Visit note: 20 kg floor-mounted robot arm

The customer builds industrial robots and sells them through system integrators. They need a six-axis articulated arm for loading machine tools and handling parts. They expect to sell 300 a year.

**Work**
- Payload 20 kg, reach 2,303 mm from the base axis to the wrist centre.
- Gripper and part together have their centre up to 150 mm ahead of the tool face and 80 mm off its axis.
- The base axis must cover the full circle, 180° each way. The wrist must bend at least 110° each way.
- At least 120°/s on the three main axes and 280°/s on the wrist axes.
- Repeatability 0.05 mm.

**Fit**
- Tool face to ISO 9409-1-40, M6 threads.
- Pedestals in the field have four M20 anchors on a 500 mm square. The base, with its connectors, must stay within 800 × 650 mm.
- Arm under 600 kg, for the integrators' hoists.
- With the wrist straight, the front 600 mm must pass a round opening of 300 mm. No cable may hang outside ahead of the elbow.
- The existing cabinet supplies 400 V three-phase, 8 kVA, through two size 24 B connectors.
- Users want a 19-pole signal socket and two 6 mm air lines at the elbow.

**Surroundings and service**
- 0 to 45 °C, coolant mist and chips: IP54, and IP65 at the wrist.
- A dealer's fitter must be able to change the wrist on site with hand tools, and find every axis's zero by eye.

The maker has machining, sheet-metal, gear-cutting, painting and assembly departments. Foundries, forges, moulders, heat treaters, electronics firms and drive suppliers are within reach.

The designer's answer:

**What the load asks of each joint**

The worst case is the arm stretched level. The links are 870 mm from shoulder to elbow, then 1,212 mm forward and 225 mm up to the wrist centre. With the shoulder 200 mm ahead of the base axis, 200 + 870 + √(1,212² + 225²) = 2,303 mm.

I estimate 118 kg for the lower arm, 70 kg for the elbow, 34 kg for forearm and fork, and 7 kg for the wrist. Static shoulder torque is (20×2.40 + 7×2.15 + 34×1.6 + 70×0.9 + 118×0.35) × 9.81 ≈ 2,180 N m.

| Axis | Needs | Drive gives, rated / peak |
|---|---|---|
| J1 | about 430 kg m² to swing | 1,280 / 3,850 N m: 9 rad/s², full speed in 0.3 s |
| J2 | 2,180 N m static | 3,100 / 7,800 N m |
| J3 | about 650 N m static | 1,040 / 3,060 N m |
| J4 | about 65 N m static | 157 / 470 N m |
| J5 | about 65 N m static | 87 / 204 N m |
| J6 | 20×9.81×0.08 = 16 N m | 44 / 96 N m |

At J2, a reducer rated 1,960 N m would be overloaded just by holding still, so it gets one of 3,136 N m. At J3, 490 N m is too little and 1,225 N m is enough. The J2 brake holds 44 × 129 = 5,700 N m before losses.

**Layout choices**

| Question | Chosen | Rejected, and why |
|---|---|---|
| Carry the arm's weight | J2 drive alone | A balancer: the rated torque already exceeds the static load by 40 % |
| Lower arm | One beam beside the turret | Two cheeks: a second bearing to align, though the reducer's main bearings already carry the arm |
| J1 and J4 drives | Hollow reducers, motor beside the axis | Motor on the axis: it blocks the only inside way for the leads |
| J5 and J6 motors | Crosswise in the fork | Motors behind the elbow: nested shafts about a metre long, with extra bearings and gears. The two 1.5 kg motors cost J3 only about 31 N m |
| J1 stop | Dog that swings 16° each way | Fixed post: a 25 mm rib and a 16 mm post at 200 mm radius lose about 12° of the circle |

**Shoulder and elbow**

The J2 motor lies on its axis in a recess of the turret's drum. The reducer's case bolts to the drum and its output to the lower arm with twelve M16. At 125 kN each and friction of 0.15, they hold 12×125×0.15×0.095 = 21 kN m, against a 7.8 kN m peak.

The lower arm stands about 236 mm beside the forearm's plane. The 131 kg beyond it therefore twists the beam with about 300 N m, which calls for a closed box. Even the full J2 peak gives only about 25 MPa in its slimmest part, so stiffness governs.

The J4 reducer's own bearings carry the forearm. The static tilting moment is about 500 N m, against 1,764 N m allowed.

**Wrist**

Each 60-frame motor is 124 mm long and fits across the 164 mm fork. One belt drives the J5 strain wave unit (100:1). The other drives a pair of spiral mitre gears and the J6 unit (80:1). Shims set the mitre gears' cones, and slots in the motor plates set belt tension. The controller must add J5's angle to the J6 motor.

**Stops**

J2 and J3 run against 28 mm polyurethane buffers, which give 18 mm before their screw heads are reached. The J1 dog carries a pad on each flank of its tail. In a full-speed crash its shank should bend, at an estimated 46 kN, before pin or castings break. Its tail, 46 mm from the pivot, meanwhile loads a gusset with more than twice that, so gussets, pin and rib have still to be worked out. The dog is then replaced.

**Materials and processes at 300 a year**

| Pieces | Material | Process and what it asks |
|---|---|---|
| Base, turret, lower arm, elbow | Ductile iron | Sand cast with cores; draft, 3 mm stock on seats |
| Forearm, fork, tilting body, wrist covers | A356 | Sand cast; light ahead of J4 |
| J1 and J4 wheels and pinions | 16MnCr5 | Hobbed, hardened, ground |
| Tubes, trunnion, collar, pinion washers, clamp ring | C45; ring S235 | Turned |
| Gear shafts, tool flange, dog pin | 42CrMo4 | Turned; pin hardened and ground |
| Gear cover; bearing cartridge | 6061-T6 | Milled; turned |
| Flat covers, motor plates, user bracket | Sheet steel | Laser; bracket bent once |
| Stop dog, outlet ring | S355 | Laser; dog's pivot bored |
| Shims, zero marks; flat washers | Stainless 304; S235 | Laser |
| Gaskets and lead seals | NBR, foam | Laser or rule die |
| Liner, cable guard | Acetal | Turned |
| Buffers and pads | Polyurethane | Milled |
| Battery board | FR4 | Etched and populated |

Volume repays patterns for the castings but not die-casting dies. Motors, reducers, bearings, lip seals, mitre gears, belts, pulleys, connectors and conduit are bought.

**Leads and air**

Thirteen unspliced leads and air lines lie in a slack loop under the base dome, which takes up J1's twist. They rise through a 57 mm lined bore. Nine go on to the lower arm, and all of these but its earth wire to the elbow. Divisible conduit guards them across J2 and J3, and between the two they run inside the lower arm. Only two 8 mm leads go on, through the 34 mm J4 bore, to the wrist. Slit rubber discs grip and seal them.

**Assembly and service**

1. Fit the J1 drive into the turret, lower it on to the base and tighten from below.
2. Add the J1 motor, then the J2 reducer, lower arm and J2 motor.
3. Build the elbow with its J3 and J4 reducers on the bench, hang it on the arm and add the J3 motor.
4. Press bearing and seals into the bare tilting body. Build the wrist in the fork, join the forearm and bolt it to J4.
5. Close J4, draw the leads through, close the base, fill with grease and set the zeros.

A hatch in the forearm lets a ratchet reach the eight fork screws. The wrist leads pass their notches contacts first, without plug housings, so a wrist change includes refitting contacts.

**Check against the brief**

| Target | Verdict |
|---|---|
| 20 kg at 2,303 mm, offset load | Met on static torque at every axis; cycle load to be tested |
| J1 ±180°, wrist bend 110° | Met: ±180° and ±125° |
| 120 and 280°/s | Met: J2, the slowest main axis, reaches 139°/s, and the wrist axes at least 300°/s |
| Repeatability 0.05 mm | To be tested. J1's 0.08 mm of gear play alone is 0.08/108.75/34.86×2,303 = 0.05 mm at full reach if a point is approached from both sides. The J1 reducer's lost motion, up to one arc minute or about 0.7 mm there, comes on top, so less gear play alone would not do: precise points must be approached from one side, as ISO 9283 measures repeatability |
| Tool face, anchors, connectors | Met in size: M6 on a 40 mm circle, 22 mm holes on a 500 mm square, two 24 B sockets. The cabinet's pin layout must be asked for |
| Base 800 × 650 mm | Met: about 700 × 575 mm over the sockets, which leaves 100 mm for the mating plugs |
| Under 600 kg | Met: specified at 502 kg. With about 310 kg for base and turret, the link estimates add up to about 540 kg, so the first arm must be weighed |
| 300 mm opening | Met: within a 240 mm circle |
| No outside cable ahead of the elbow | Met: the two wrist leads run inside |
| Signal socket, two air lines | Met: 19 poles and two 6 mm fittings, on the elbow bracket |
| 8 kVA supply | To be tested: motor ratings add up to 11.5 kW, so it depends on the duty. The hardest cycle's power must be worked out, and capped by the controller if it exceeds 8 kVA |
| IP54 and IP65, 0 to 45 °C | To be tested |
| Wrist change on site | To be tested: the hatch opens the way to the screws, but a ratchet has little swing in it, and the contacts must be refitted. If that fails, the hatch window must grow, and the 18 × 22 mm notches too, to pass the plugs |
| Zeros by eye | Met: paired ticks on all six axes |

Known weak spots are the sacrificial dog, the lead contacts at a wrist change, and the elbow's wall round the J4 pinion, estimated at 7.4 mm. The foundry must confirm that wall, or it must be thickened.

design.py (build123d, millimetres) builds the pieces and their assembly, and ends with product, the parts list, where each made piece names the folder of its shop programs. Part 1 of 4:

FILE: design.py
"""Six-axis industrial arm, 20 kg at 2303 mm. The arm reaches toward -x; the J2 and J3 motors point to -y."""
import math
from dataclasses import dataclass, replace
from functools import cache

from build123d import *


# ---------------------------------------------------------------- axes
J2_AHEAD, J2_HEIGHT = 200, 550
ARM_LENGTH, ELBOW_OFFSET, FOREARM_LENGTH, WRIST_LENGTH = 870, 225, 1212, 145
ARM_LEAN, FOREARM_RISE, WRIST_DROP = 32, 33.5, 30
STOCK = 3  # on each machined face of a casting
LEAD_IN = 0.8  # chamfer at the mouth of a seat
PLAY, PILOT_PLAY = 0.04, 0.06  # come off the diameter of a spigot, and of a cycloidal reducer's pilots
PRESS, LIGHT_PRESS = 0.02, 0.01  # interference of a bearing's turning ring, large and small
SLIDE, END_PLAY = 0.02, 0.3  # play of its other ring in the seat, and of a centre gear between its two bearings
CAST_TICK, CUT_TICK = 1.5, 0.6  # depth of a zero tick, cast in or engraved
PITCH = {3: 0.5, 4: 0.7, 5: 0.8, 6: 1, 8: 1.25, 10: 1.5, 12: 1.75, 16: 2}
TAP_DRILL = {3: 2.5, 4: 3.3, 5: 4.2, 6: 5, 8: 6.8, 10: 8.5, 12: 10.2, 16: 14}
CLEARANCE = {3: 3.4, 4: 4.5, 5: 5.5, 6: 6.6, 8: 9, 10: 11, 12: 13.5, 16: 17.5}
HEAD = {3: 5.5, 4: 7, 5: 8.5, 6: 10, 8: 13, 10: 16, 12: 18, 16: 24}  # ISO 4762
SOCKET = {3: 2.5, 4: 3, 5: 4, 6: 5, 8: 6, 10: 8, 12: 10, 16: 14}
KEYS = {12: (4, 4, 2.5), 14: (5, 5, 3), 19: (6, 6, 3.5), 24: (8, 7, 4), 35: (10, 8, 5)}  # DIN 6885 by shaft: width, height, depth in the shaft
GROOVES = {2: (1.5, 2.8), 3: (2.5, 4)}  # for O-rings, by cord: depth, width
PILOT_CHAMFER = 2.8  # takes a cord of 2 round a motor's pilot
GASKET, GASKET_SET, FOAM, FOAM_SET = 1, 0.8, 5, 3.2  # rubber for milled faces and foam for cast ones: as cut, and as squeezed
DRILL_POINT, JIG_POINT = 140, 118  # carbide, and HSS
X, Y, Z = Vector(1, 0, 0), Vector(0, 1, 0), Vector(0, 0, 1)


def facing(origin, normal, x_dir=None):
    """A face's plane: its normal points out of the metal."""
    return Plane(origin, x_dir=x_dir or (Y if abs(Vector(normal).X) > 0.99 else X), z_dir=normal)


def leaning(angle, draft):
    """The normal of a cast wall that looks toward angle and leans back by its draft."""
    return Vector(*polar(1, angle), math.tan(math.radians(draft))).normalized()


def polar(r, angle, centre=(0, 0)):
    return centre[0] + r * math.cos(math.radians(angle)), centre[1] + r * math.sin(math.radians(angle))


def circle_of(d, count, start=0):
    return [polar(d / 2, start + 360 * k / count) for k in range(count)]


def corners_of(u, v):
    return [(-u / 2, -v / 2), (u / 2, -v / 2), (u / 2, v / 2), (-u / 2, v / 2)]


def pair_of(u):
    return [(-u / 2, 0), (u / 2, 0)]


def mirrored(half):
    """A whole outline from its half on the side of +v."""
    return [*half, *((p[0], -p[1], *p[2:]) for p in reversed(half) if p[1])]


@dataclass(frozen=True)
class Holes:
    """A pattern of holes that starts on a plane. sink: a counterbore or spot face (diameter, height) above it."""
    plane: Plane
    points: list
    d: float
    depth: float
    kind: str = "drill"  # or "tap", "ream"
    through: bool = False
    sink: tuple = None
    point: int = DRILL_POINT

    @property
    def drilled(self):
        """Diameter and depth of the drill's full body."""
        d = {"drill": self.d, "tap": TAP_DRILL.get(self.d), "ream": self.d - 0.2}[self.kind]
        spare = self.through or self.kind == "ream" and self.point != JIG_POINT  # a jig reams to the floor
        return d, self.depth + (3 * PITCH[self.d] if self.kind == "tap" else 1.5 * spare)

    @property
    def reach(self):
        """How deep the finished diameter goes."""
        return self.depth + self.through * (2 * PITCH[self.d] if self.kind == "tap" else 0.5)

    def places(self, above=0):
        return [self.plane.location * Pos(u, v, above) for u, v in self.points]

    def from_behind(self):
        """The same through holes, drilled from their far side."""
        plane = self.plane.offset(-self.depth)
        return replace(self, plane=facing(plane.origin, -plane.z_dir, plane.x_dir), points=[(u, -v) for u, v in self.points],
            depth=self.depth + (self.sink or (0, 0))[1], sink=None)

    def opposite(self, play=0.2):
        """The holes that take the free ends of dowels pressed into these: a pilot centres the piece, and the dowel only clocks it."""
        return Holes(facing(self.plane.origin, -self.plane.z_dir, self.plane.x_dir), [(u, -v) for u, v in self.points], self.d + play, self.depth + 1)

    def within(self, place):
        """The same holes in the coordinates of a piece that stands at place."""
        return replace(self, plane=Plane(as_location(place).inverse() * self.plane.location))

    def threads(self):
        return [{"male": False, "d": self.d, "pitch": PITCH[self.d], "from": list(a.position), "to": list(b.position)}
            for a, b in zip(self.places(), self.places(-self.depth))]


@dataclass(frozen=True)
class Bolts:
    """Cap screws whose threads start on a plane, and whose heads bear grip above it."""
    plane: Plane
    points: list
    size: int
    length: int
    grip: float

    def taps(self, through=None):
        return Holes(self.plane, self.points, self.size, through or math.ceil(self.length - self.grip + 2 * PITCH[self.size]), "tap", bool(through))

    def clear(self, sink=None, thick=None):
        return Holes(self.plane.offset(self.grip), self.points, CLEARANCE[self.size], thick or self.grip, through=True, sink=sink)


@dataclass(frozen=True)
class Seat:
    """A faced ring and the bores in it: steps of (diameter, depth below the plane), round a cored hole."""
    plane: Plane
    face: float
    steps: tuple
    cored: float
    lead_in: float = LEAD_IN

    def bores(self):
        """Diameter, top, depth and lead-in of each step; a shallow relief has no lead-in."""
        tops = (0, *(depth for _, depth in self.steps))
        return [(d, top, depth, self.lead_in * (depth - top > 3)) for (d, depth), top in zip(self.steps, tops)]


@dataclass(frozen=True)
class ORing:
    """An O-ring about z, with its middle at z."""
    bore: float
    cord: float
    z: float
    in_face: bool = False


def on_shaft(d, cord, z):
    return ORing(d - 2 * GROOVES[cord][0], cord, z)


def in_face(bore, cord, face):
    """In a face that looks toward +z."""
    return ORing(bore, cord, face - GROOVES[cord][0] + cord / 2, True)


@dataclass(frozen=True)
class Flat:
    """A milled face: a rectangle on a plane, with all the metal to height above it."""
    plane: Plane
    u: float
    v: float
    height: float = STOCK + 1
    radius: float = 10


@dataclass(frozen=True)
class Tick:
    """A V-groove along a plane's x. A joint stands at zero when its two ticks are in line."""
    plane: Plane
    length: float
    depth: float = CAST_TICK


@dataclass(frozen=True)
class Round:
    """A turned shape along z. outside and inside: (diameter, z at its end) for each length, from z = start."""
    outside: tuple
    inside: tuple = ()
    start: float = 0
    edge: float = 0.5

    def line(self, inner=False):
        """The contour as (radius, z), with its outer corners chamfered."""
        steps, way, points, z0 = self.inside if inner else self.outside, -1 if inner else 1, [], self.start
        for k, (d, z1) in enumerate(steps):
            for z, other, along in ((z0, k - 1, 1), (z1, k + 1, -1)):
                step = way * (d - steps[other][0]) / 2 if 0 <= other < len(steps) else self.edge
                c = 0 if not d else step if step < 1.5 * self.edge else self.edge
                points += [(d / 2 - way * c, z), (d / 2, z + along * c)][::along] if c > 0 else [(d / 2, z)]
            z0 = z1
        return [p for k, p in enumerate(points) if k == 0 or math.dist(p, points[k - 1]) > 1e-6]

    @property
    def end(self):
        return self.outside[-1][1]

    @property
    def volume(self):
        lengths = lambda steps: sum(math.pi * d * d / 4 * (z - z0) for (d, z), z0 in zip(steps, (self.start, *(z for _, z in steps))))
        return lengths(self.outside) - lengths(self.inside)

    def section(self):
        return self.line() + (self.line(True)[::-1] or [(0, self.end), (0, self.start)])


def as_location(place):
    return place.location if isinstance(place, Plane) else place


def outline(points, plane=Plane.XY):
    """A sketch through (u, v) or (u, v, corner radius)."""
    with BuildSketch() as sketch:
        turn = sum(a[0] * b[1] - a[1] * b[0] for a, b in zip(points, [*points[1:], points[0]]))
        Polygon(*[p[:2] for p in (points if turn > 0 else points[::-1])], align=None)
        for u, v, *radius in points:
            if radius:
                fillet(sketch.vertices().sort_by_distance((u, v, 0))[0], radius[0])
    return plane.location * sketch.sketch


def oblong(u, v, radius, plane=Plane.XY):
    with BuildSketch() as sketch:
        RectangleRounded(u, v, radius) if radius else Rectangle(u, v)
    return plane.location * sketch.sketch


def spin(points, plane=Plane.XY, mode=Mode.ADD):
    """Revolves a section of (radius, height) about the plane's normal."""
    return revolve(plane.location * outline(points, Plane.XZ), Axis(plane.origin, plane.z_dir), mode=mode)


def rod(plane, d, low, high, mode=Mode.ADD, draft=0):
    spin([(0, low), (d / 2, low), (d / 2 - (high - low) * math.tan(math.radians(draft)), high), (0, high)], plane, mode)


def cut_holes(*patterns):
    cutters = []
    for holes in patterns:
        d, deep = holes.drilled
        section = [(holes.d / 2, -holes.reach), (holes.d / 2, 0)]
        if holes.through:
            section = [(0, -holes.reach), *section]
        else:
            section = [(0, -deep - d / 2 / math.tan(math.radians(holes.point / 2))), (d / 2, -deep),
                *([(d / 2, -holes.reach), section[0]] if holes.kind != "drill" else []), section[1]]
        mouth, high = holes.sink or (holes.d, 1)
        section += [*([(mouth / 2, 0)] if holes.sink else []), (mouth / 2, high), (0, high)]
        with BuildPart(mode=Mode.PRIVATE) as tool:
            spin(list(dict.fromkeys(section)))
        cutters += [place * tool.part for place in holes.places()]
    add(cutters, mode=Mode.SUBTRACT)


def cut_seats(*seats):
    cutters = []
    for seat in seats:
        section = [(0, STOCK + 1), *([(seat.face / 2, STOCK + 1), (seat.face / 2, 0)]
            if seat.face else [(seat.steps[0][0] / 2 + seat.lead_in, STOCK + 1)])]
        for d, top, depth, lead_in in seat.bores():
            section += [*[(d / 2 + lead_in, -top)] * (lead_in > 0), (d / 2, -top - lead_in), (d / 2, -depth)]
        cutters.append(spin([*section, (0, section[-1][1])], seat.plane, Mode.PRIVATE))
    add(cutters, mode=Mode.SUBTRACT)


def core_seats(*seats):
    """The room that a core leaves in each seat: its steps, less the stock."""
    for seat in seats:
        section, top = [(0, STOCK + 1)], -STOCK - 1
        for d, depth in seat.steps:
            if d - 2 * STOCK > seat.cored:
                section += [(d / 2 - STOCK, -top), (d / 2 - STOCK, STOCK - depth)]
                top = depth - STOCK
        bottom = seat.steps[-1][1] + 1
        spin([*section, (seat.cored / 2, -top), (seat.cored / 2, -bottom), (0, -bottom)], seat.plane)


def cut_flats(*flats):
    add([extrude(oblong(flat.u, flat.v, flat.radius, flat.plane), flat.height, mode=Mode.PRIVATE) for flat in flats], mode=Mode.SUBTRACT)


def cut_ticks(*ticks):
    for tick in ticks:
        high = tick.depth + 1
        with BuildSketch(mode=Mode.PRIVATE) as mouth:
            SlotCenterToCenter(tick.length, 2 * high)
        extrude(tick.plane.offset(1).location * Rot(180, 0, 0) * mouth.sketch, high - 0.05, taper=45, mode=Mode.SUBTRACT)


def cut_grooves(*rings):
    for ring in rings:
        depth, width = GROOVES[ring.cord]
        out, along = (0, depth - ring.cord / 2) if ring.in_face else (depth - ring.cord / 2, 0)
        size = (width, 2 * depth) if ring.in_face else (2 * depth, width)
        revolve(oblong(*size, 0, facing(((ring.bore + ring.cord) / 2 + out, 0, ring.z + along), Y)), Axis.Z, mode=Mode.SUBTRACT)


def cut_keyway(d, low, high):
    """A hub's keyway toward +x."""
    width, height, depth = KEYS[d]
    top = d / 2 - depth + height + 0.3
    extrude(oblong(top, width, 0, facing((top / 2, 0, low), Z)), high - low, mode=Mode.SUBTRACT)


def key_plane(d, middle):
    """The floor of a shaft's keyseat, toward +x."""
    return facing((d / 2 - KEYS[d][2], 0, middle), X, Z)


def cut_keyseat(d, middle, length):
    with BuildSketch(mode=Mode.PRIVATE) as slot:
        SlotOverall(length, KEYS[d][0])
    extrude(key_plane(d, middle).location * slot.sketch, KEYS[d][1], mode=Mode.SUBTRACT)


# ---------------------------------------------------------------- bought drives
@dataclass(frozen=True)
class Motor:
    """AC servo motor with brake and encoder. Its flange lies on z = 0, the shaft points to -z, the plugs stand on +x."""
    frame: int
    flange: int
    length: int
    pilot: float
    circle: int
    screw: int
    shaft: int
    shaft_length: int
    shoulder: float  # of the shaft, below the flange
    key: tuple  # length, middle below the flange
    cap: tuple  # encoder cap: width, height
    plugs: tuple  # diameter, length toward +y, distance of the power plug from the rear, offset in y
    kg: float
    name: str
    pilot_length: int = 6
    socket: Plane = None  # of a small motor: one keyed plug for all its leads, which leave along the plane's x

    @property
    def o_ring(self):
        return ORing(math.floor(self.pilot), 2, -0.75)

    def bolts(self, plane, length):
        return Bolts(plane, circle_of(self.circle, 4, 45), self.screw, length, self.flange)

    def plug_mouth(self, encoder):
        """Where a lead leaves its plug, toward +y."""
        _, length, back, offset = self.plugs
        out = self.cap[0] / 2 + 44 if encoder else self.frame / 2 + 32
        return Vector(out, offset + length, self.length + self.cap[1] / 2 if encoder else self.length - back)


J1_MOTOR = Motor(130, 13, 222, 110, 145, 8, 24, 55, 7, (36, 33), (84, 40), (26, 44, 24, 0), 13.5,
    "AC servo motor 130 frame 3 kW 14.3 N m 3000 rpm with shaft seal, 24 V brake 20 N m and absolute encoder")
J2_MOTOR = Motor(180, 18, 230, 114.3, 200, 12, 35, 79, 10, (56, 46), (86, 44), (26, 56, 64, 0), 23,
    "AC servo motor 180 frame 4.4 kW 28.4 N m 3000 rpm with shaft seal, 24 V brake 44 N m and absolute encoder")
J3_MOTOR = replace(J1_MOTOR, length=200, cap=(84, 46), plugs=(26, 38, 26, -18), kg=11.5,
    name="AC servo motor 130 frame 2.5 kW 12 N m 3000 rpm with shaft seal, 24 V brake 20 N m and absolute encoder")
J4_MOTOR = Motor(80, 8, 132, 70, 90, 6, 19, 35, 7, (22, 22), (78, 24), (), 3.4,
    "AC servo motor 80 frame 750 W 2.39 N m 5000 rpm with shaft seal, 24 V brake 3.2 N m and absolute encoder", socket=facing((-39, 0, 143), -X, -Y))
WRIST_MOTOR = Motor(60, 6, 104, 50, 70, 5, 14, 30, 3, (10, 24), (58, 20), (), 1.5,
    "AC servo motor 60 frame 400 W 1.27 N m 6000 rpm with 24 V brake 1.5 N m and absolute encoder", 3, facing((0, 0, 124), Z, Y))
MOTOR_PLUG = (26, 20, 19)


@dataclass(frozen=True)
class Reducer:
    """Two-stage cycloidal reducer. The case's flange lies on z = 0, the output faces +z, the motor is at -z."""
    flange: tuple  # diameter, thickness
    pilot: int
    back: int
    front: int
    output: tuple  # diameter, z of its face
    spigot: tuple
    bore: tuple  # of the carrier, as Round.inside
    input: Round
    ratio: float
    kg: float
    name: str

    @property
    def o_ring(self):
        return on_shaft(self.pilot, 3, -5.5)


B6002, B61811, B61812, B61817 = (15, 32, 9), (55, 72, 9), (60, 78, 10), (85, 110, 13)
J1_REDUCER = Reducer((345, 28), 300, 11, 77, (250, 85), (110, 10), ((110 + SLIDE, 36), (102, 37), (72, 95)),
    Round(((85 + PRESS, -70), (88 - PLAY, -38), (122, -24), (94, 23), (85 + PRESS, 35.5)), ((74, 35.5),), -83), 34.86, 55,
    "hollow cycloidal reducer RV-200C, 1960 N m, with main bearings and output seal")
J2_REDUCER = Reducer((325, 28), 284, 26, 76, (245, 90), None, ((54, 38), (32, 90)), Round(((52, 36), (30, 60)), ((35, 22), (11, 60)), -48), 129, 44,
    "cycloidal reducer RV-320E, 3136 N m, with main bearings and output seal")
J3_REDUCER = Reducer((221, 20), 186, 28, 42, (160, 52), None, ((40, -18), (24, 52)), Round(((38, -20), (22, 30)), ((24, -32), (9, 30)), -81), 102.18,
    14, "cycloidal reducer RV-125N, 1225 N m, with main bearings and output seal")
J4_REDUCER = Reducer((222, 16), 180, 32, 28, (158, 35), (112, 5), ((72 + SLIDE, 11), (66, 12), (42, 40)),
    Round(((55 + PRESS, -107), (57 - PLAY, -70), (84, -56), (60, 2), (55 + PRESS, 10.5)), ((44, 10.5),), -115.5), 32.54, 14.6,
    "hollow cycloidal reducer RV-50C, 490 N m, tilting moment 1764 N m, with main bearings and output seal")
J1_OUTPUT_RINGS = [in_face(bore, 3, J1_REDUCER.output[1]) for bore in (124, 228)]  # inside and outside its crank bores
J2_OUTPUT_RING, J3_OUTPUT_RING = in_face(144, 3, J2_REDUCER.output[1]), in_face(97, 3, J3_REDUCER.output[1])
J4_OUTPUT_RINGS = [in_face(bore, 2, J4_REDUCER.output[1]) for bore in (116, 147)]  # inside and outside its screws


@dataclass(frozen=True)
class Gear:
    module: float
    teeth: int
    blank: Round
    low: float  # the teeth run from low to high
    high: float


BACKLASH = 0.04  # off each gear's teeth; their flanks are ground after hardening
J1_WHEEL = Gear(2.5, 87, Round(((222.5, 22),), ((88, 22),)), 0, 22)
J1_PINION = Gear(2.5, 27, Round(((72.5, 25), (42, 88)), ((34, 18), (24, 88))), 0, 25)
J4_WHEEL = Gear(2, 63, Round(((130, 18),), ((57, 18),)), 0, 18)
J4_PINION = Gear(2, 25, Round(((54, 20), (34, 55)), ((28, 15), (19, 55))), 0, 20)
J1_CENTRES = J1_WHEEL.module * (J1_WHEEL.teeth + J1_PINION.teeth) / 2
J4_CENTRES = J4_WHEEL.module * (J4_WHEEL.teeth + J4_PINION.teeth) / 2
J1_WASHER, J4_WASHER = Round(((32, 8),), ((9, 8),)), Round(((26, 6),), ((6.6, 6),))

# ---------------------------------------------------------------- base, in the product's frame
PLATE, PLATE_CORNER, FOOT_HEIGHT, PLATE_TOP, PAD_TOP = 564, 36, 7, 29, 35
FOOT_GAP, PAD_WIDTH, ANCHOR_SQUARE = 322, 95, 500
DOME = [(256, PLATE_TOP - 1), (232, 92, 190), (180, 153, 20), (150, 155)]
DOME_MOUTH, COVER_RECESS = 492, (532, 12)  # the recess takes the base cover
DOME_ROOM = [(COVER_RECESS[0] / 2, -STOCK - 1), (COVER_RECESS[0] / 2, COVER_RECESS[1], 2), (DOME_MOUTH / 2, COVER_RECESS[1]), (DOME_MOUTH / 2, 24),
    (222, 88, 180), (175, 143, 12), (132, 143, 6), (122, 125, 6)]
BASE_TOP, BASE_CEILING = 160, 125
REAR_BOX = dict(front=280, back_low=405, back_high=383, half=143, top=197, wall=10)
DOME_CROWN = [(134, 155), (132, BASE_TOP + STOCK)]
DUCT_HALF, DUCT_FROM, DUCT_TO, DUCT_ROOF = 90, 145, 295, [(140, 140), (300, 184)]  # leads from the rear box to the dome
DUCT_ROOM, DUCT_ROOM_HEIGHT = (156, 100), 80
SIDE_BOX_HALF, SIDE_BOX_DEEP, SIDE_BOX_TOP = 116, 150, 139
SOCKET_RECESS = 256
DOG_PAD, MARK_BLOCK = (48, 48), (40, 38, 47)
SOCKET_FACE = facing((380, 0, 102), X)
BATTERY_FACE = facing((0, PLATE / 2 - 3, 84), Y, -X)
SOCKET_WINDOW, BATTERY_WINDOW = (200, 116), (190, 76)
SILL_WALL = 14  # behind it the sill of the battery window is cored out down to the plate
DOG_PIVOT, DOG_FLOOR, DOG_HEIGHT, DOG_JOURNAL, DOG_SWING = 305, 202, 25, 32, 16
DOG_HUB, DOG_SHANK = 31, [(-121, 8, 3), (-10, 21)]  # half of its outline ahead of the pivot
DOG_TAIL, DOG_FLANK = (10, 70), 24  # the tail's ends, and how far its flanks lie from the pivot; fully swung, one is parallel to its gusset
DOG_BUFFER, DOG_BUFFER_OUT = (36, 24, 10), 46
DOG_BOSS = (60, 138)  # under the roof of the box: diameter, height of its foot
GUSSET = [(322, 190), (322, 226, 4), (368, 226, 4), (384, 190)]
GUSSET_GAP, GUSSET_WALL = 2 * (DOG_FLANK + DOG_BUFFER[2]) + 0.8, 20
J1_SCREW_SEAT, SEAL_WASHER = 33, (16.7, 24, 1.5)  # the J1 output screws stand in grease, and are sealed under their heads
J1_OUTPUT_BOLTS = Bolts(facing((0, 0, BASE_TOP), -Z), circle_of(195, 12, 15), 16, 55, J1_SCREW_SEAT + SEAL_WASHER[2])
J1_DOWEL = Holes(facing((0, 0, BASE_TOP), Z), circle_of(195, 1), 10, 12, "ream", point=JIG_POINT)
SOCKET_PLATE, BATTERY_COVER = (246, 160, 4), (228, 102, 3)
SOCKET_PLATE_AT, BATTERY_COVER_AT = SOCKET_FACE.offset(FOAM_SET), BATTERY_FACE.offset(FOAM_SET)
SOCKET_PLATE_BOLTS = Bolts(SOCKET_FACE, [*corners_of(226, 140), (0, 70), (0, -70)], 5, 16, FOAM_SET + SOCKET_PLATE[2])
BATTERY_COVER_BOLTS = Bolts(BATTERY_FACE, corners_of(210, 86), 5, 16, FOAM_SET + BATTERY_COVER[2])
DOG_AT = facing((DOG_PIVOT, 0, DOG_FLOOR), Z)
DOG_SEAT = Seat(DOG_AT, 0, ((DOG_JOURNAL, 44),), 0)
DOG_PIN, DOG_WASHER = Round(((DOG_JOURNAL - 0.08, DOG_HEIGHT + 0.3),), (), -DOG_SEAT.steps[0][1], LEAD_IN), (42, 3)
DOG_BOLT = Bolts(DOG_AT.offset(DOG_PIN.end), [(0, 0)], 8, 20, DOG_WASHER[1])
DOG_BUFFERS = [facing(DOG_AT.from_local_coords((*polar(DOG_FLANK, side * (90 - DOG_SWING), polar(DOG_BUFFER_OUT, -side * DOG_SWING)), DOG_HEIGHT / 2)),
    (*polar(1, side * (90 - DOG_SWING)), 0), (*polar(1, -side * DOG_SWING), 0)) for side in (1, -1)]
EARTH_BOLT = Bolts(facing((REAR_BOX["front"] + REAR_BOX["wall"] + 2, -55, 146), X), [(0, 0)], 6, 12, 1.7)
HARNESS_CLAMP, CONDUIT_HOLDER = (58, 84, 38), (35, 62, 28)  # bore, between the screws, height of the axis
HOLDER_WIDTH, HOLDER_FOOT = 22, 5
HARNESS_BOLTS = Bolts(facing((215, 0, DUCT_ROOM_HEIGHT + DUCT_ROOM[1] / 2), -Z, Y), pair_of(HARNESS_CLAMP[1]), 6, 16, HOLDER_FOOT)
BASE_COVER, BASE_COVER_THICK = COVER_RECESS[0] - 4, 2  # closes the dome from below
BASE_COVER_BOLTS = Bolts(facing((0, 0, COVER_RECESS[1]), -Z), circle_of((BASE_COVER + DOME_MOUTH) / 2, 12, 15), 5, 12, FOAM_SET + BASE_COVER_THICK)
J1_MARK = facing((-197, 0, 149), leaning(180, 1), -Y)
J1_MARK_BOLTS = Bolts(J1_MARK, pair_of(18), 3, 8, 2)
PLUG_ANGLE = -94
DRAIN = facing((*polar(168, PLUG_ANGLE), 146), leaning(PLUG_ANGLE, 2), (*polar(1, PLUG_ANGLE + 90), 0))
DRAIN_WELL = Holes(facing((*polar(100, PLUG_ANGLE + 2), BASE_TOP), Z), [(0, 0)], 8, 15.5, point=JIG_POINT)
DRAIN_SCOOP = [(-21, 20), (-16, -18, 14), (16, -18, 14), (21, 20)]
BASE_SEAT = Seat(facing((0, 0, BASE_TOP), Z), 270, ((J1_REDUCER.spigot[0], BASE_TOP - BASE_CEILING + 1),), 104)
BASE_FEET = [Flat(facing((x, y, 0), -Z), 150, 150) for x, y in corners_of(444, 444)]
BASE_FLATS = dict(dog=Flat(DOG_AT, 56, 56), datum=Flat(facing((0, PLATE / 2 - 2, (PAD_TOP - STOCK) / 2), Y), PLATE, PAD_TOP + STOCK + 2, STOCK + 4,
    0))
BASE_HOLES = dict(
    clamps=Holes(facing((0, 0, DOME[-1][1]), Z), circle_of(292, 4, 45), 8, 12, "tap", True),  # for clamp screws, and closed afterwards
    anchors=Holes(facing((0, 0, PAD_TOP - 2), Z), corners_of(ANCHOR_SQUARE, ANCHOR_SQUARE), 22, PAD_TOP - 2, through=True, sink=(42, 3)),
    dowels=Holes(facing((0, 0, PAD_TOP), Z), corners_of(436, 504), 10, PAD_TOP, through=True),
    lifting=Holes(facing((0, 0, PAD_TOP), Z), corners_of(504, 436), 12, PAD_TOP, "tap", True),  # for four swivel hoist rings of 500 kg, with the arm folded
    reducer=replace(J1_OUTPUT_BOLTS, grip=J1_SCREW_SEAT).clear((28, 4)), reducer_dowel=J1_DOWEL,
    earth=EARTH_BOLT.taps(), harness=HARNESS_BOLTS.taps(), cover=BASE_COVER_BOLTS.taps(),
    sockets=SOCKET_PLATE_BOLTS.taps(12), battery=BATTERY_COVER_BOLTS.taps(), mark=J1_MARK_BOLTS.taps(),
    plug=Holes(DRAIN, [(0, 0)], 10, 12, "tap"), drain=Holes(DRAIN, [(0, 0)], 8, 72, point=JIG_POINT), well=DRAIN_WELL,
    rating=Holes(facing((330, -REAR_BOX["half"], 82), -Y), corners_of(84, 52), 3, 7))  # for the rivets of a rating plate, which is left off
SOCKET_SIZE, SOCKET_CUTOUT, SOCKET_HOLES, SOCKET_DEEP = (140, 43, 29), (113, 36), (130, 35), 18  # heavy-duty connector, size 24 B
SOCKET_PLACES = [(-20, 29), (-20, -29)]
SOCKET_BOLTS = Bolts(SOCKET_PLATE_AT.offset(SOCKET_PLATE[2]), [(a + u, b + v) for a, b in SOCKET_PLACES for u, v in corners_of(*SOCKET_HOLES)], 4, 8,
    4)
AIR_FITTING, AIR_INLETS = 14, [(78, 29), (78, -29)]
BOARD, BOARD_HOLES, STANDOFF = (96, 60, 1.6), (88, 52), 8
BOARD_ASIDE = 36
BOARD_PLANE = facing(BATTERY_COVER_AT.from_local_coords((BOARD_ASIDE, 0, -STANDOFF)), -Y)
PACK_PLUG, ENCODER_PLUGS = (28, 16), [(12 * k - 30, -16) for k in range(6)]
BOARD_BOLTS = Bolts(BOARD_PLANE, corners_of(*BOARD_HOLES), 3, 6, BOARD[2])
STANDOFF_BOLTS = Bolts(BATTERY_COVER_AT, [(BOARD_ASIDE + u, v) for u, v in corners_of(*BOARD_HOLES)], 3, 6, BATTERY_COVER[2])
BATTERY_PACK = (44, 58, 20)
BATTERY_BOLTS = Bolts(facing(BATTERY_COVER_AT.from_local_coords((-55, 0, 0)), -Y), pair_of(56), 3, 6, 3)

# ---------------------------------------------------------------- turret, in the product's frame
SKIRT_BOTTOM, TURRET_DISC, TURRET_PARTING, TURRET_TOP, J1_PAD = 163, 252, 311, 347, 377
SKIRT_BORE = J1_REDUCER.flange[0] + 4  # as cast
TURRET = [(180.5, SKIRT_BOTTOM), (182.5, 256, 2), (196, 258, 3), (197, 283, 10), (240, 301), (251.5, 302, 4), (TURRET_DISC, TURRET_PARTING),
    (251.5, 320, 4), (202, 322, 8), (170, TURRET_TOP, 14)]
GEAR_ROOM = [(142, 250), (142, 281, 5), (186, 285, 10), (210, 302, 3), (184, 314, 10), (166, 331, 10), (76, 331, 6), (68, 315, 3)]
CHIN_ROOM, CHIN_ROOM_Y = [(-256, 420), (-256, 357, 10), (-218, 319, 10), (-196, 319, 3), (-196, 301), (-76, 301), (-76, 420, 6)], (-66, 50)
J1_AT = facing((0, 0, BASE_TOP + J1_REDUCER.output[1]), -Z)
J1_MOTOR_ANGLE = -66
J1_MOTOR_AT = facing((*polar(J1_CENTRES, J1_MOTOR_ANGLE), J1_PAD), Z, (*polar(1, J1_MOTOR_ANGLE), 0))
J1_WHEEL_LOW, OUTLET_TOP = 283, 362
OUTLET, OUTLET_BORE, SHAFT_WAY = [(58, TURRET_TOP, 6), (56, OUTLET_TOP, 3)], 80, 86  # the way up for cables, and for a motor's shaft
CONDUIT, GLAND_HOLE = 34.5, 40.5  # corrugated conduit NW 29, gland M40
OUTLET_SEAL, OUTLET_RING = (110, 6, 5), 6  # two discs of 40 Shore A (across, as cut, as squeezed) under a gland ring seal and grip the leads
LEADS = dict(  # through J1: diameter, and radius and angle in the bundle
    j1_power=(12, 22, -50), j1_encoder=(7, 23, -18), j2_power=(14, 21, -112), j2_encoder=(7, 23, -152), j3_power=(10, 22, 20), j3_encoder=(7, 7.5, 41),
    j4=(9, 22, 62), j5=(8, 22, 104), j6=(8, 22, 140), user=(8, 22, 174), air_1=(6, 7.5, 122), air_2=(6, 7.5, -80), earth=(4, 7.5, 191))
ARM_LEADS = dict(  # those that go on up the arm: radius and angle in the conduit
    j3_power=(9.5, -25), j3_encoder=(11, 25), j4=(10, 72), j6=(10.5, 122), j5=(10.5, 168), air_2=(11.5, 207), user=(10.5, 246), earth=(12, 285),
    air_1=(0, 0))
LEAD_GRIP, LEAD_SLIT = 0.4, 0.2  # by which a hole in rubber is smaller than its lead; the slit by which the lead is laid in, shut by the squeeze
OUTLET_BOLTS = Bolts(facing((0, 0, OUTLET_TOP), Z), circle_of(96, 2, 90), 5, 25, 2 * OUTLET_SEAL[2] + OUTLET_RING)  # clear of the drum above
PAD_FOOT, J1_PAD_SQUARE, J1_PAD_EAR = 314, 134, 23
FITTING_BLOCK, FITTING_ANGLE, FITTING_FACE = (74, 70), -30, 244
FEED_PAD_FROM = 156  # under the block a pad in the gear room reaches in to this radius, and feeds the ring of the J1 screws as it freezes
J1_LUG_AT, J1_LUG, J1_LUG_TOP, J1_LUG_HEIGHT = -188, (50, 62), 296, 44
J1_RIB = [(J1_LUG_TOP - J1_LUG_HEIGHT + 2, 47, 28), (196, 44, 24), (SKIRT_BOTTOM + 3, 22, 22)]  # z, depth, width; it meets the stop dog
RIB_KNEE, RIB_FOOT = (Vector(J1_LUG_AT - deep / 2, 0, z) for z, deep, _ in J1_RIB[1:])
J1_TICK = Tick(facing(RIB_FOOT + (RIB_KNEE - RIB_FOOT) / 4, (RIB_KNEE - RIB_FOOT).cross(Y), RIB_KNEE - RIB_FOOT), 18)
DRUM, RECESS, RECESS_FLOOR, DRUM_BACK, CHEEK = 189, 171, 62, 100, -80
RIM_AT_AXIS, RIM_SLOPE, RIM_EDGE = -27, 21, 7
J2_BOSS, J2_MOTOR_BOSS, J2_MARK_PAD = 168, 116, (34, 36, 22)
CHIN_ANGLE, CHIN_FOOT, CHEEK_REAR = 225, 313, -62
WEB = [(-200, 330), (-200, 600), (-92, 702), (60, 615, 260), (126, 536, 60), (200, 522, 30), (226, 318), (-100, 318)]
WEB_FRONT = 78
J2_AT = facing((-J2_AHEAD, 116, J2_HEIGHT), Y)
J2_MOTOR_AT = facing((-J2_AHEAD, 58, J2_HEIGHT), -Y, -Z)
STOP_RADIUS, STOP_Y = 226, 128
STOP_LUG = [(22, 28), (22, -22), (-22, -22, 6), (-76, 34), (-76, 48), (-29, 48), (-29, 28)]  # along y, and toward the axis
STOP_WEDGE = [(-23, -1), (-23, 22), (20, 38), (50, 38), (50, -1)]  # toward the axis, and behind the buffer
REAR_LUG, REAR_LUG_WIDTH = [(22, 0), (22, -26, 6), (-30, -46), (-30, 0)], 44  # along y, and under the buffer


def stop_face(angle, way):
    """The seat of a J2 buffer, which looks round the axis."""
    (x, z), (u, w) = polar(STOP_RADIUS, angle, (-J2_AHEAD, J2_HEIGHT)), polar(way, angle + 90)
    return facing((x, STOP_Y, z), (u, 0, w), Y)


J2_STOPS = [stop_face(246.5, -1), stop_face(-7.5, 1)]  # forward and back
BUFFER, BUFFER_FLOOR = (42, 40, 28), 4  # polyurethane 95 Shore A; its screws lie so deep that it gives 18 before they are met
J1_CASE_BOLTS = Bolts(J1_AT, circle_of(322, 18, 4), 12, 45, J1_REDUCER.flange[1])
J2_CASE_BOLTS = Bolts(J2_AT, circle_of(304, 16, 11.25), 12, 45, J2_REDUCER.flange[1])
J1_MOTOR_BOLTS, J2_MOTOR_BOLTS = J1_MOTOR.bolts(J1_MOTOR_AT, 25), J2_MOTOR.bolts(J2_MOTOR_AT, 40)
J1_WHEEL_BOLTS = Bolts(facing((0, 0, J1_WHEEL_LOW), Z), circle_of(104, 6), 6, 30, J1_WHEEL.high)
J1_TUBE_AT = facing((0, 0, BASE_TOP - J1_REDUCER.spigot[1]), Z)
J1_TUBE = Round(((98, 0), (J1_REDUCER.bore[-1][0] - PILOT_PLAY, 14), (70 - PLAY, 198)), ((62, 178), (63, 198)), -6, 1)
J1_TUBE_RING = on_shaft(J1_REDUCER.bore[-1][0], 2, 7)
# a liner, pressed into the tube's mouth, keeps the twisting leads off the steel
J1_LINER = Round(((J1_TUBE.inside[0][0] - 0.4, J1_TUBE.inside[0][1] + 2), (J1_TUBE.inside[1][0] + 0.1, J1_TUBE.end), (69, 210.5)), ((57, 210.5),),
    J1_TUBE.start, 0.8)
J1_TUBE_BOLTS = Bolts(facing(J1_TUBE_AT.origin, -Z), circle_of(86, 4), 5, 16, 6)
J1_PINION_AT = J1_MOTOR_AT.offset(J1_WHEEL_LOW - 1 - J1_PAD)
J1_PINION_BOLT = Bolts(facing(J1_MOTOR_AT.offset(-J1_MOTOR.shaft_length).origin, -Z), [(0, 0)], 8, 45, 30)
J2_INPUT_BOLT = Bolts(facing(J2_MOTOR_AT.offset(-J2_MOTOR.shaft_length).origin, Y), [(0, 0)], 10, 55, 39)
J2_BUFFER_BOLTS = [Bolts(plane, pair_of(20), 6, 16, BUFFER_FLOOR) for plane in J2_STOPS]
J2_MARK_AHEAD = 38
J2_MARK = facing((-J2_AHEAD - J2_MARK_AHEAD, 80, J2_HEIGHT + DRUM + 6), Z)
J2_MARK_BOLTS = Bolts(J2_MARK, pair_of(18), 3, 8, 2)
PORT, PORT_COVER, PORT_SCREWS, GLAND_ASIDE = (64, 100), (104, 140, 3), corners_of(84, 120), 18  # where the conduit passes a wall
ELBOW_GLAND = (46, 38, 62)  # height of its mouth, radius of its bend, reach
TURRET_PORT = facing((112, DRUM_BACK + 2, 440), Y)
TURRET_PORT_BOLTS = Bolts(TURRET_PORT, PORT_SCREWS, 5, 12, GASKET_SET + PORT_COVER[2])
TURRET_SEATS = dict(
    reducer=Seat(J1_AT, SKIRT_BORE - 1, ((J1_REDUCER.pilot, J1_REDUCER.back + 2),), 280),
    bearing=Seat(facing((0, 0, 315), -Z), 0, ((110 + SLIDE, 13 + END_PLAY), (102, 15), (90, 27)), OUTLET_BORE),
    j1_motor=Seat(J1_MOTOR_AT, 0, ((J1_MOTOR.pilot, 8),), SHAFT_WAY, PILOT_CHAMFER),
    j2_motor=Seat(J2_MOTOR_AT, 2 * J2_MOTOR_BOSS + 6, ((J2_MOTOR.pilot, 27),), J2_MOTOR.pilot - 2 * STOCK, PILOT_CHAMFER),
    j2=Seat(J2_AT, 346, ((J2_REDUCER.pilot, 28),), J2_REDUCER.pilot - 2 * STOCK))
TURRET_FLATS = dict(pad=Flat(J1_MOTOR_AT, 160, 160), port=Flat(TURRET_PORT, 120, 156),
    gate=Flat(facing((TURRET_DISC - 2, 0, TURRET_PARTING), X), 90, 40, 7, 0))
TURRET_HOLES = dict(
    rim=Holes(facing((0, 0, 322), Z), [polar(236, a) for a in (-135, -105, -12, 12, 38, 64, 90, 116, 142)], 6, 24, through=True),  # for clamp screws
    web=Holes(facing((0, DRUM_BACK, 0), Y), [(-2, -630), (30, -600), (78, -560), (194, -480), (198, -395), (24, -450), (24, -385)], 6,
        DRUM_BACK - WEB_FRONT, through=True),  # for clamp screws
    grease=Holes(facing((-J2_AHEAD, RECESS_FLOOR, J2_HEIGHT), -Y), pair_of(252), 8, 22, "tap", True),
    fill=Holes(facing((0, 0, TURRET_TOP), Z), [polar(146, 62)], 8, 16, "tap", True),  # J1 grease
    outlet=OUTLET_BOLTS.taps(), j1=J1_CASE_BOLTS.taps(), j2=J2_CASE_BOLTS.taps(), j1_motor=J1_MOTOR_BOLTS.taps(), j2_motor=J2_MOTOR_BOLTS.taps(26),
    front_buffer=J2_BUFFER_BOLTS[0].taps(), rear_buffer=J2_BUFFER_BOLTS[1].taps(), mark=J2_MARK_BOLTS.taps(), port=TURRET_PORT_BOLTS.taps(),
    fittings=Holes(facing((*polar(FITTING_FACE, FITTING_ANGLE), 356), (*polar(1, FITTING_ANGLE), 0), (*polar(1, FITTING_ANGLE + 90), 0)), pair_of(44),
        8, 14, "tap"))  # blind, and free for the user

# ---------------------------------------------------------------- lower arm: origin on J2, z along the arm
SHOULDER_HUB, ELBOW_HUB, ARM_WALL, ARM_PARTING = 191, 120, 10, 195
ARM_HALF_LOW, ARM_HALF_HIGH, ARM_FLARE, ARM_EDGE = 111, 99, 460, 8
ARM_INNER = [(186, -200), (186, 220, 900), (165, 740, 900), (165, 1005)]
ARM_OUTER = [(204, 1005), (264, 770, 700), (330, 230, 460), (274, -30, 700), (204, -200)]
ARM_ROOM = [(196, 110), (196, 220, 900), (175, 740, 900), (175, 770), (252, 770), (319, 230, 450), (293, 110)]
SHOULDER_FACE, ELBOW_FACE = 103, 107
J3_SEAT_Y = 70
ARM_J2_AT, ARM_J3_AT = facing((0, J2_AT.origin.Y, 0), Y), facing((0, J3_SEAT_Y, ARM_LENGTH), Y)
J2_OUTPUT_BOLTS = Bolts(ARM_J2_AT.offset(J2_REDUCER.output[1]), circle_of(190, 12, 15), 16, 45, 23)
J3_OUTPUT_BOLTS = Bolts(ARM_J3_AT.offset(J3_REDUCER.output[1]), circle_of(124, 12, 15), 12, 40, 22)
J2_DOWEL = Holes(facing(J2_OUTPUT_BOLTS.plane.origin, -Y), circle_of(190, 1), 10, 12, "ream", point=JIG_POINT)
J3_DOWEL = Holes(facing(J3_OUTPUT_BOLTS.plane.origin, -Y), circle_of(124, 1), 8, 10, "ream", point=JIG_POINT)
ARM_EARTH_BOLT, ARM_EARTH_BOSS = replace(EARTH_BOLT, plane=facing((0, 204, 345), Y, -Z)), 26  # behind the inlet
ARM_PORTS = [facing((0, 329, 320), Y), facing((0, 291, 650), Y)]  # cable inlet and outlet
PORT_BOLTS = [replace(TURRET_PORT_BOLTS, plane=plane) for plane in ARM_PORTS]
SHOULDER_ROOM = [(177, SHOULDER_FACE - STOCK - 1), (175, 195, 10), (140, 195), (139, 196), (119.5, 196), (119, 203), (66, 203), (64, 210)]
ELBOW_HUB_ROOM = [(93, ELBOW_FACE - STOCK - 1), (92.5, 113), (77, 113), (76.5, 119), (46, 119), (44, 126)]
POCKET_SIDES = [[(122, 231, 4), (142, 209, 10), (170, 209, 6), (174, 340)], [(80, 146, 3), (86, 130, 3), (102, 130, 6), (106, 280)]]
ARM_POCKETS = [(z, side[2][0], side[0][1]) for z, side in zip((0, ARM_LENGTH), POCKET_SIDES)]  # z, radius, floor
J2_PAD = [(190, [(-112, 150), (30, 180), (30, 268), (-112, 254)]), (156, [(-94, 160), (8, 184), (8, 252), (-94, 238)])]
J2_DOG, J2_DOG_TOP = [(-42, 186), (-8, 186), (-8, 246, 4), (-55, 246, 4)], 113  # meets the J2 buffers
J2_TICKS = [Tick(facing((-J2_MARK_AHEAD, J2_DOG_TOP, 214), -Y, Z), 26), Tick(facing((38, 185.5, 260), -Y, Z), 28)]  # on the dog, and on the beam
J3_BLOCK_ANGLE, J3_BLOCK_RADIUS, J3_BLOCK_HALF, J3_BLOCK_LENGTH = 30, 145, 16, 56
J3_BLOCK_TOP, J3_BLOCK_FOOT, J3_BLOCK_FLANK, J3_BUFFER_Y = 117, 176, 11, 138
REAR_BLOCK, J3_MARK_ASIDE = Rot(0, -J3_BLOCK_ANGLE, 0), J3_BLOCK_FLANK - J3_BLOCK_HALF
J3_MARK = Plane(Pos(0, 0, ARM_LENGTH) * REAR_BLOCK * facing((J3_MARK_ASIDE, J3_BLOCK_TOP, -132), -Y).location)
J3_MARK_BOLTS = replace(J1_MARK_BOLTS, plane=J3_MARK)


def block_side(side):
    """The outer flank of a J3 stop block: side -1 is the front one."""
    turn = Rot(0, -side * J3_BLOCK_ANGLE, 0)
    return Plane(Pos(0, 0, ARM_LENGTH) * turn * facing((side * J3_BLOCK_FLANK, J3_BUFFER_Y, -J3_BLOCK_RADIUS),
        (side, -math.tan(math.radians(1)), 0), Z).location)


J3_BUFFER_BOLTS = [Bolts(block_side(side), pair_of(20), 6, 16, BUFFER_FLOOR) for side in (-1, 1)]
ARM_SEATS = dict(
    j2_rim=Seat(facing((0, SHOULDER_FACE, 0), -Y), 392, (), 346),
    j2=Seat(facing((0, 199, 0), -Y), 270, ((J2_REDUCER.output[0], 7),), 130),
    j3_rim=Seat(facing((0, ELBOW_FACE, ARM_LENGTH), -Y), 250, ((192, 9), (J3_REDUCER.output[0], 15)), 90))
ARM_FLATS = [Flat(plane, PORT_COVER[0] + 14, PORT_COVER[1] + 14) for plane in ARM_PORTS]
ARM_GATE = Flat(facing((0, ARM_PARTING, 2 - SHOULDER_HUB), -Z), 90, 230, 7, 0)
ARM_HOLES = dict(
    j2_grease=Holes(facing((0, ARM_POCKETS[0][2], 0), Y), circle_of(90, 2), 8, 21, "tap", True),
    j3_grease=Holes(facing((0, ARM_POCKETS[1][2], ARM_LENGTH), Y), circle_of(50, 2), 8, 20, "tap", True),
    j2=J2_OUTPUT_BOLTS.clear((28, 4)), j3=J3_OUTPUT_BOLTS.clear((22, 4)), j2_dowel=J2_DOWEL, j3_dowel=J3_DOWEL,
    earth=ARM_EARTH_BOLT.taps(), mark=J3_MARK_BOLTS.taps(),
    inlet=PORT_BOLTS[0].taps(), outlet=PORT_BOLTS[1].taps(), front_buffer=J3_BUFFER_BOLTS[0].taps(), rear_buffer=J3_BUFFER_BOLTS[1].taps())

# ---------------------------------------------------------------- elbow: origin on J3, the forearm along -x
HUB, HUB_NEAR, HUB_FAR, J3_PAD = 122, 16, 103, -18
J4_FACE, GEAR_CASE_FACE, GEAR_COVER_THICK, BROW = -198, -86, 18, -186
BARREL = [(125, J4_FACE - STOCK), (126, -172, 8), (112, -150, 30), (99, -110, 60), (97, GEAR_CASE_FACE + STOCK)]
NECK_FRONT = [(-HUB + 1, -10), (-122, 38, 110), (BROW, 112)]
NECK_REAR = [(-100, 228), polar(HUB - 2, 52)]
BROW_OUTLINE = [(HUB_NEAR + 1, -12), (4, 40, 80), (-38, 112), (-38, 200), (156, 200), (156, 136), (140, 112), (HUB_FAR - 1, 96), (HUB_FAR - 1, -12)]
COVER_ROOM = 208
NECK_ROOM, NECK_ROOM_Y = [(-168, 124, 6), (-122, 64, 6), (-72, 100), (-72, 200), (-168, 200)], (32, 90)
ELBOW_RIB = [(-130, 60), (-144, 88), (-144, 120), (-130, 140), (-130, 262), (-6, 262, 40), (76, 204, 50), (92, 126, 6), (50, 70)]
ELBOW_RIB_Y, ELBOW_RIB_THICK = 109, 10
THROAT = [(HUB_NEAR + 4, 50), (-2, 112, 70), (-66, 160), (HUB_NEAR + 4, 200)]
NECK_SIDE = [(6 - HUB, -10), (-116, 42, 110), (BROW + 6, 114), (BROW + 6, 200), *NECK_REAR, (0, -20)]
FRONT_WALL = [*NECK_FRONT, (BROW, 210), (BROW + 16, 210), (BROW + 16, 118), (-106, 42, 126), (17 - HUB, -10)]
THROAT_SIDE = [(-112, 40, 110), (BROW + 8, 116), (BROW + 8, 210), (0, 210), (0, -10), (-114, -10)]
LOBE, LOBE_FROM, PINION_BULGE = (132, 46), -98, [(42, -146, 26), (43, -96)]
GEAR_CASE_ROOM, PINION_ROOM = [(81, -180), (84, -150), (82, -104, 4), (76, -100), (76, -90)], [(33, -134, 8), (33, GEAR_CASE_FACE + STOCK + 1)]
J3_PAD_SQUARE, J3_PAD_EAR = 122, 19
BARREL_MIDDLE, CROWN, CROWN_TOP, USER_BOSS, EAR_BOSS = -178, (34, 90), 132, (72, 28), (80, 26)
J3_LUG_ANGLE, J3_LUG_HIGH = 135, 60
J3_LUG = [(130, 11.5, 3), (168, 25.5, 5)]  # half of its outline, along its radius: its flanks meet the buffers flat
J3_TICK = Tick(Plane(REAR_BLOCK * facing((J3_MARK_ASIDE, HUB_FAR - 10, -HUB), -Z, Y).location), 28)
J3_AT = facing((0, J3_SEAT_Y, 0), Y)
J3_MOTOR_AT = facing((0, J3_PAD, 0), -Y, -X)
J4_AT = facing((J4_FACE, 0, ELBOW_OFFSET), -X)
GEAR_CASE_AT = facing((GEAR_CASE_FACE, 0, ELBOW_OFFSET), X)
GEAR_COVER_AT = GEAR_CASE_AT.offset(GASKET_SET)
J4_MOTOR_AT = facing(GEAR_COVER_AT.from_local_coords((-J4_CENTRES, 0, GEAR_COVER_THICK)), X)

J4_WHEEL_AT = facing((J4_FACE - J4_REDUCER.input.outside[1][1], 0, ELBOW_OFFSET), X, -Y)
J4_PINION_AT = J4_MOTOR_AT.offset(-J4_MOTOR.shoulder - J4_PINION.blank.end)
J4_RING = Round(((244, 27),), ((J4_REDUCER.flange[0] + 1, 14), (J4_REDUCER.pilot, 27)), 0, 1.5)
J4_RING_AT = J4_AT.offset(2)
J4_RING_TICK = Tick(facing((0, J4_RING.outside[0][0] / 2 - 5, J4_RING.end), Z, Y), 10, CUT_TICK)
J3_CASE_BOLTS = Bolts(J3_AT, circle_of(204, 16, 11.25), 10, 35, J3_REDUCER.flange[1])
J4_CASE_BOLTS = Bolts(J4_AT, circle_of(202, 12, 15), 8, 35, 20.5)
J3_MOTOR_BOLTS, J4_FLANGE_BOLTS = J3_MOTOR.bolts(J3_MOTOR_AT, 25), J4_MOTOR.bolts(J4_MOTOR_AT, 16)
# the J4 motor's inner screws end in the cover; the outer two go on into the elbow, and clamp the cover's lobe on its gasket
J4_MOTOR_BOLTS = replace(J4_FLANGE_BOLTS, points=[(u, v) for u, v in J4_FLANGE_BOLTS.points if u > 0])
LOBE_BOLTS = Bolts(GEAR_CASE_AT, [(u - J4_CENTRES, v) for u, v in J4_FLANGE_BOLTS.points if u < 0], J4_MOTOR.screw, 35,
    GASKET_SET + GEAR_COVER_THICK + J4_MOTOR.flange)
LOBE_BOSS = (14, 19)  # round each of their blind threads: diameter, depth below the cover's face
GEAR_COVER_BOLTS = Bolts(GEAR_CASE_AT, [polar(88, a) for a in (-130, -78, -26, 26, 78, 130)], 6, 25, GASKET_SET + 12)
J4_WHEEL_BOLTS = Bolts(J4_WHEEL_AT, circle_of(70, 6), 5, 25, J4_WHEEL.high)
J4_PINION_BOLT = Bolts(facing(J4_MOTOR_AT.offset(-J4_MOTOR.shaft_length).origin, -X), [(0, 0)], 6, 30, 18)
J3_INPUT_BOLT = Bolts(facing(J3_MOTOR_AT.offset(-J3_MOTOR.shaft_length).origin, Y), [(0, 0)], 8, 80, 63)
GUARD = Round(((72, 40),), ((42, 40),), 0, 3)
GUARD_BOLTS = Bolts(GEAR_COVER_AT.offset(GEAR_COVER_THICK), circle_of(62, 3), 3, 45, 39)
USER_PAD = facing((BARREL_MIDDLE, -128, ELBOW_OFFSET), -Y, Z)
USER_BRACKET = dict(width=80, foot=26, reach=86, thick=3, radius=3)
USER_BOLTS = Bolts(USER_PAD, pair_of(44), 5, 12, USER_BRACKET["thick"])
USER_SOCKET, AIR_OUTLETS = (16, 52), [(-27, 32), (-27, 66)]  # across and out from the pad
EAR_ANGLE = 50  # of the conduit holder
EAR = facing((-150, *polar(128, EAR_ANGLE, (0, ELBOW_OFFSET))), (0, *polar(1, EAR_ANGLE)), -X)
ELBOW_HOLDER_BOLTS = Bolts(EAR, pair_of(CONDUIT_HOLDER[1]), 6, 16, HOLDER_FOOT)
ELBOW_SEATS = dict(
    j3=Seat(facing((0, HUB_FAR, 0), Y), 250, ((224, HUB_FAR - J3_SEAT_Y), (J3_REDUCER.pilot, 63)), 178),
    j3_motor=Seat(J3_MOTOR_AT, 0, ((J3_MOTOR.pilot, 52),), J3_MOTOR.pilot - 2 * STOCK, PILOT_CHAMFER),
    j4=Seat(J4_AT, 258, ((J4_REDUCER.pilot, J4_REDUCER.back + 2),), 162),
    cover=Seat(GEAR_CASE_AT, 202, ((160, 8),), 152))
ELBOW_FLATS = dict(j3_motor=Flat(J3_MOTOR_AT, 146, 146), lobe=Flat(facing((GEAR_CASE_FACE, -90, ELBOW_OFFSET), X), 96, 102),
    user=Flat(facing(USER_PAD.origin, -Y, -Z), 84, 40))
ELBOW_HOLES = dict(
    grease=Holes(facing((0, HUB_NEAR + 2, 0), -Y), [polar(83, 262), polar(83, 0)], 8, 15, "tap", True, (16, 3)),
    brow=Holes(facing((BROW, 0, 0), -X), [(142, -150), (142, -186)], 6, 16, through=True),  # for clamp screws
    crown=Holes(facing((BARREL_MIDDLE - CROWN[0] / 2, 0, ELBOW_OFFSET + CROWN_TOP - 7), -X), pair_of(CROWN[1] - 16), 6, CROWN[0], through=True),  # for clamp screws
    rib=Holes(facing((0, ELBOW_RIB_Y, 0), Y), [(-10, -240), (30, -215), (66, -150), (10, -170)], 6, ELBOW_RIB_THICK, through=True),  # for clamp screws, and later for cable ties
    holder=ELBOW_HOLDER_BOLTS.taps(), j3=J3_CASE_BOLTS.taps(), j4=J4_CASE_BOLTS.taps(), j3_motor=J3_MOTOR_BOLTS.taps(), cover=GEAR_COVER_BOLTS.taps(),
    user=USER_BOLTS.taps(), lobe_screws=LOBE_BOLTS.taps(),
    plug=Holes(facing((-112, *polar(108, 226, (0, ELBOW_OFFSET))), (0, *polar(1, 226))), [(0, 0)], 8, 28, "tap", True),
    lobe=Holes(facing((GEAR_CASE_FACE - 7, -LOBE[0], ELBOW_OFFSET), -Y, Z), pair_of(28), 5, 6, "tap"),
    ears=Holes(facing((-109, -118, ELBOW_OFFSET), -Y, Z), pair_of(102), 5, 8, "tap"))  # free for the user
GEAR_COVER_SPIGOT = (ELBOW_SEATS["cover"].steps[0][0] - PLAY, 5 + GASKET_SET)

# ---------------------------------------------------------------- forearm: origin on J4 above J3, z toward the wrist
FOREARM_AT = facing((0, 0, ELBOW_OFFSET), -X)
FOREARM_START, SEAM = J4_REDUCER.output[1] - J4_FACE, 840
FOREARM_SKIN = [(116, FOREARM_START - STOCK), (116, 256), (118, 258), (118, 289, 8), (92, 300, 18), (89, 340, 200), (72, 720, 600),
    (73, 775, 120), (79, 806, 120), (79, SEAM + STOCK)]
FOREARM_ROOM = [(53, FOREARM_START - STOCK), (53, 262, 4), (98, 264, 8), (98, 280, 6), (83, 292, 14), (82, 340), (65, 720), (66, 780), (70, 819, 8),
    (24, 819), (24, SEAM + STOCK)]
WRIST_SPIGOT, TIP_FLANGE, TIP_FACE = 64, 18, 108
FORK_SPIGOT = (WRIST_SPIGOT - PLAY, 6)
NECK_SEAL, WRIST_LEAD, WRIST_LEADS = (63, 6, 5), 8, pair_of(16)  # a rubber disc behind the spigot closes the wrist and grips its leads
FOREARM_SEATS = [Seat(facing((0, 0, FOREARM_START), -Z), 244, ((J4_REDUCER.spigot[0], 34),), 2 * FOREARM_ROOM[0][0]),
                 Seat(facing((0, 0, SEAM), Z), 166, ((WRIST_SPIGOT, FORK_SPIGOT[1] + NECK_SEAL[2]), (54, TIP_FLANGE + STOCK + 1)),
                     2 * FOREARM_ROOM[-1][0])]
FOREARM_BOSSES = [(701, 84, 52, 22), (642, -84, 52, 22), (310, -116, 84, 36)]  # place, height (below the axis is +), length across, width
J4_OUTPUT_BOLTS = Bolts(facing((0, 0, FOREARM_START), -Z), circle_of(132, 12, 15), 8, 80, J4_REDUCER.output[1] + J4_REDUCER.back - 2)
FORK_BOLTS = Bolts(facing((0, 0, SEAM), -Z), circle_of(88, 8, 22.5), 8, 35, TIP_FLANGE)
FORK_DOWEL = Holes(facing((0, 0, SEAM), Z), [(44, 0)], 6, 8, "ream")
J4_TUBE_AT = facing((0, 0, FOREARM_START + J4_REDUCER.spigot[1]), -Z)
J4_TUBE = Round(((70, 0), (J4_REDUCER.bore[-1][0] - PILOT_PLAY, 14), (40 - PLAY, 184)), ((34, 184),), -5, 1)
J4_TUBE_RING = on_shaft(J4_REDUCER.bore[-1][0], 2, 7)
J4_TUBE_BOLTS = Bolts(facing(J4_TUBE_AT.origin, Z), circle_of(56, 4), 4, 12, 5)
J4_DOWEL = Holes(J4_OUTPUT_BOLTS.plane, circle_of(132, 1), 6, 8, "ream", point=JIG_POINT)
J4_TICK = Tick(facing((0, FOREARM_SKIN[0][0], FOREARM_START + 6), Y, Z), 20)
# a hatch on the far side lets a ratchet reach the fork's screws, so that the wrist comes off by itself
HATCH, HATCH_COVER, HATCH_WINDOW, HATCH_PAD = facing((77, 0, 715), X, Z), (130, 76, 2), (100, 48), (134, 80, 26)
HATCH_BOLTS = Bolts(HATCH, [*corners_of(112, 60), (0, 31), (0, -31)], 5, 16, FOAM_SET + HATCH_COVER[2])
FOREARM_HOLES = dict(j4=J4_OUTPUT_BOLTS.taps(), fork=replace(FORK_BOLTS.clear(), plane=facing((0, 0, SEAM), Z)),
    dowel=replace(FORK_DOWEL, d=6.1, depth=9, kind="drill"), j4_dowel=J4_DOWEL, hatch=HATCH_BOLTS.taps(),
                     **{f"boss {k}": Holes(facing((0, high, z), Y * math.copysign(1, high)), pair_of(length - width), 6, 8, "tap")
                         for k, (z, high, length, width) in enumerate(FOREARM_BOSSES, 1)})

# ---------------------------------------------------------------- fork: origin at the wrist centre, +x toward the elbow
FORK_HALF, FORK_SIDE, FORK_REAR, FORK_END = 65, 82, 221, FOREARM_LENGTH - SEAM
RIM, POCKET_FLOOR, LEDGE, SLOT_HALF, SLOT_ROOT = 11, 75, 63, 65, 88
J5_RANGE = 125
NECK = [(176, 158, 127, 14), (212, 156, 127, 28), (238, 136, 125, 46), (262, 123, 123, 56), (284, 131, 131, 62), (306, 140, 140, 68)]  # x, width, height, corner
CUFF = [(58, 270), (79, 316, 40), (79, FORK_END + STOCK), (35, FORK_END + STOCK), (35, FORK_END + FORK_SPIGOT[1] + STOCK)]
CHEEK_TAIL, CHEEK_CORNER, SCOOP_END = 14, 22, 49
SLOT = [(SLOT_ROOT, 0), (SLOT_ROOT, 57, 10), (72, 57, 8), (64, SLOT_HALF), (-FORK_HALF - 10, SLOT_HALF), (-FORK_HALF - 10, 0)]
MOTOR_WINDOW = [(93.5, 0), (93.5, 22), (100, 33), (FORK_REAR + 1, 33, 5), (FORK_REAR + 1, 0)]
MOTOR_ROOM, MOTOR_ROOM_HALF, LEDGE_FROM, FLANGE_ROOM_FROM = [(132, 0), (132, 57, 8), (200, 56), (236, 34), (236, 0)], 52, 91, 93
CUFF_ROOM = [(44, 215), (53, 245, 20), (53, 268, 40), (68, 318, 20), (68, 342, 8), (24, 344, 4), (24, FORK_END + 12)]
J6_MOTOR_X, J5_MOTOR_X = 125, 187.5
LEAD_NOTCH, LEAD_NOTCHES = (18, 22), [(187, -1, 40), (141, 1, -40)]  # x, side and z of the way to each motor's plug
COVER_THICK, COVER_WALL, COVER_EDGE, COVER_SCREW_SEAT, COVER_BOSS = 18.5, 3.5, 9, 7.5, (13, 4)
COVER_SCREWS = mirrored([(FORK_REAR - 6, 0), (200.5, 56), *((159 - 46 * k, 59) for k in range(4)), polar(59, 119), (-59, 0)])
SIDES = (1, -1)  # the J5 drive lies on +y, the J6 drive on -y


def fork_side(y, side, x=0):
    return facing((x, side * y, 0), side * Y)


COVER_BOLTS = [Bolts(fork_side(FORK_SIDE, side), COVER_SCREWS, 4, 16, GASKET_SET + COVER_SCREW_SEAT) for side in SIDES]
CHEEK_BOLTS = [Bolts(fork_side(POCKET_FLOOR, side), circle_of(96, 10, 0), 5, 14, 5) for side in SIDES]
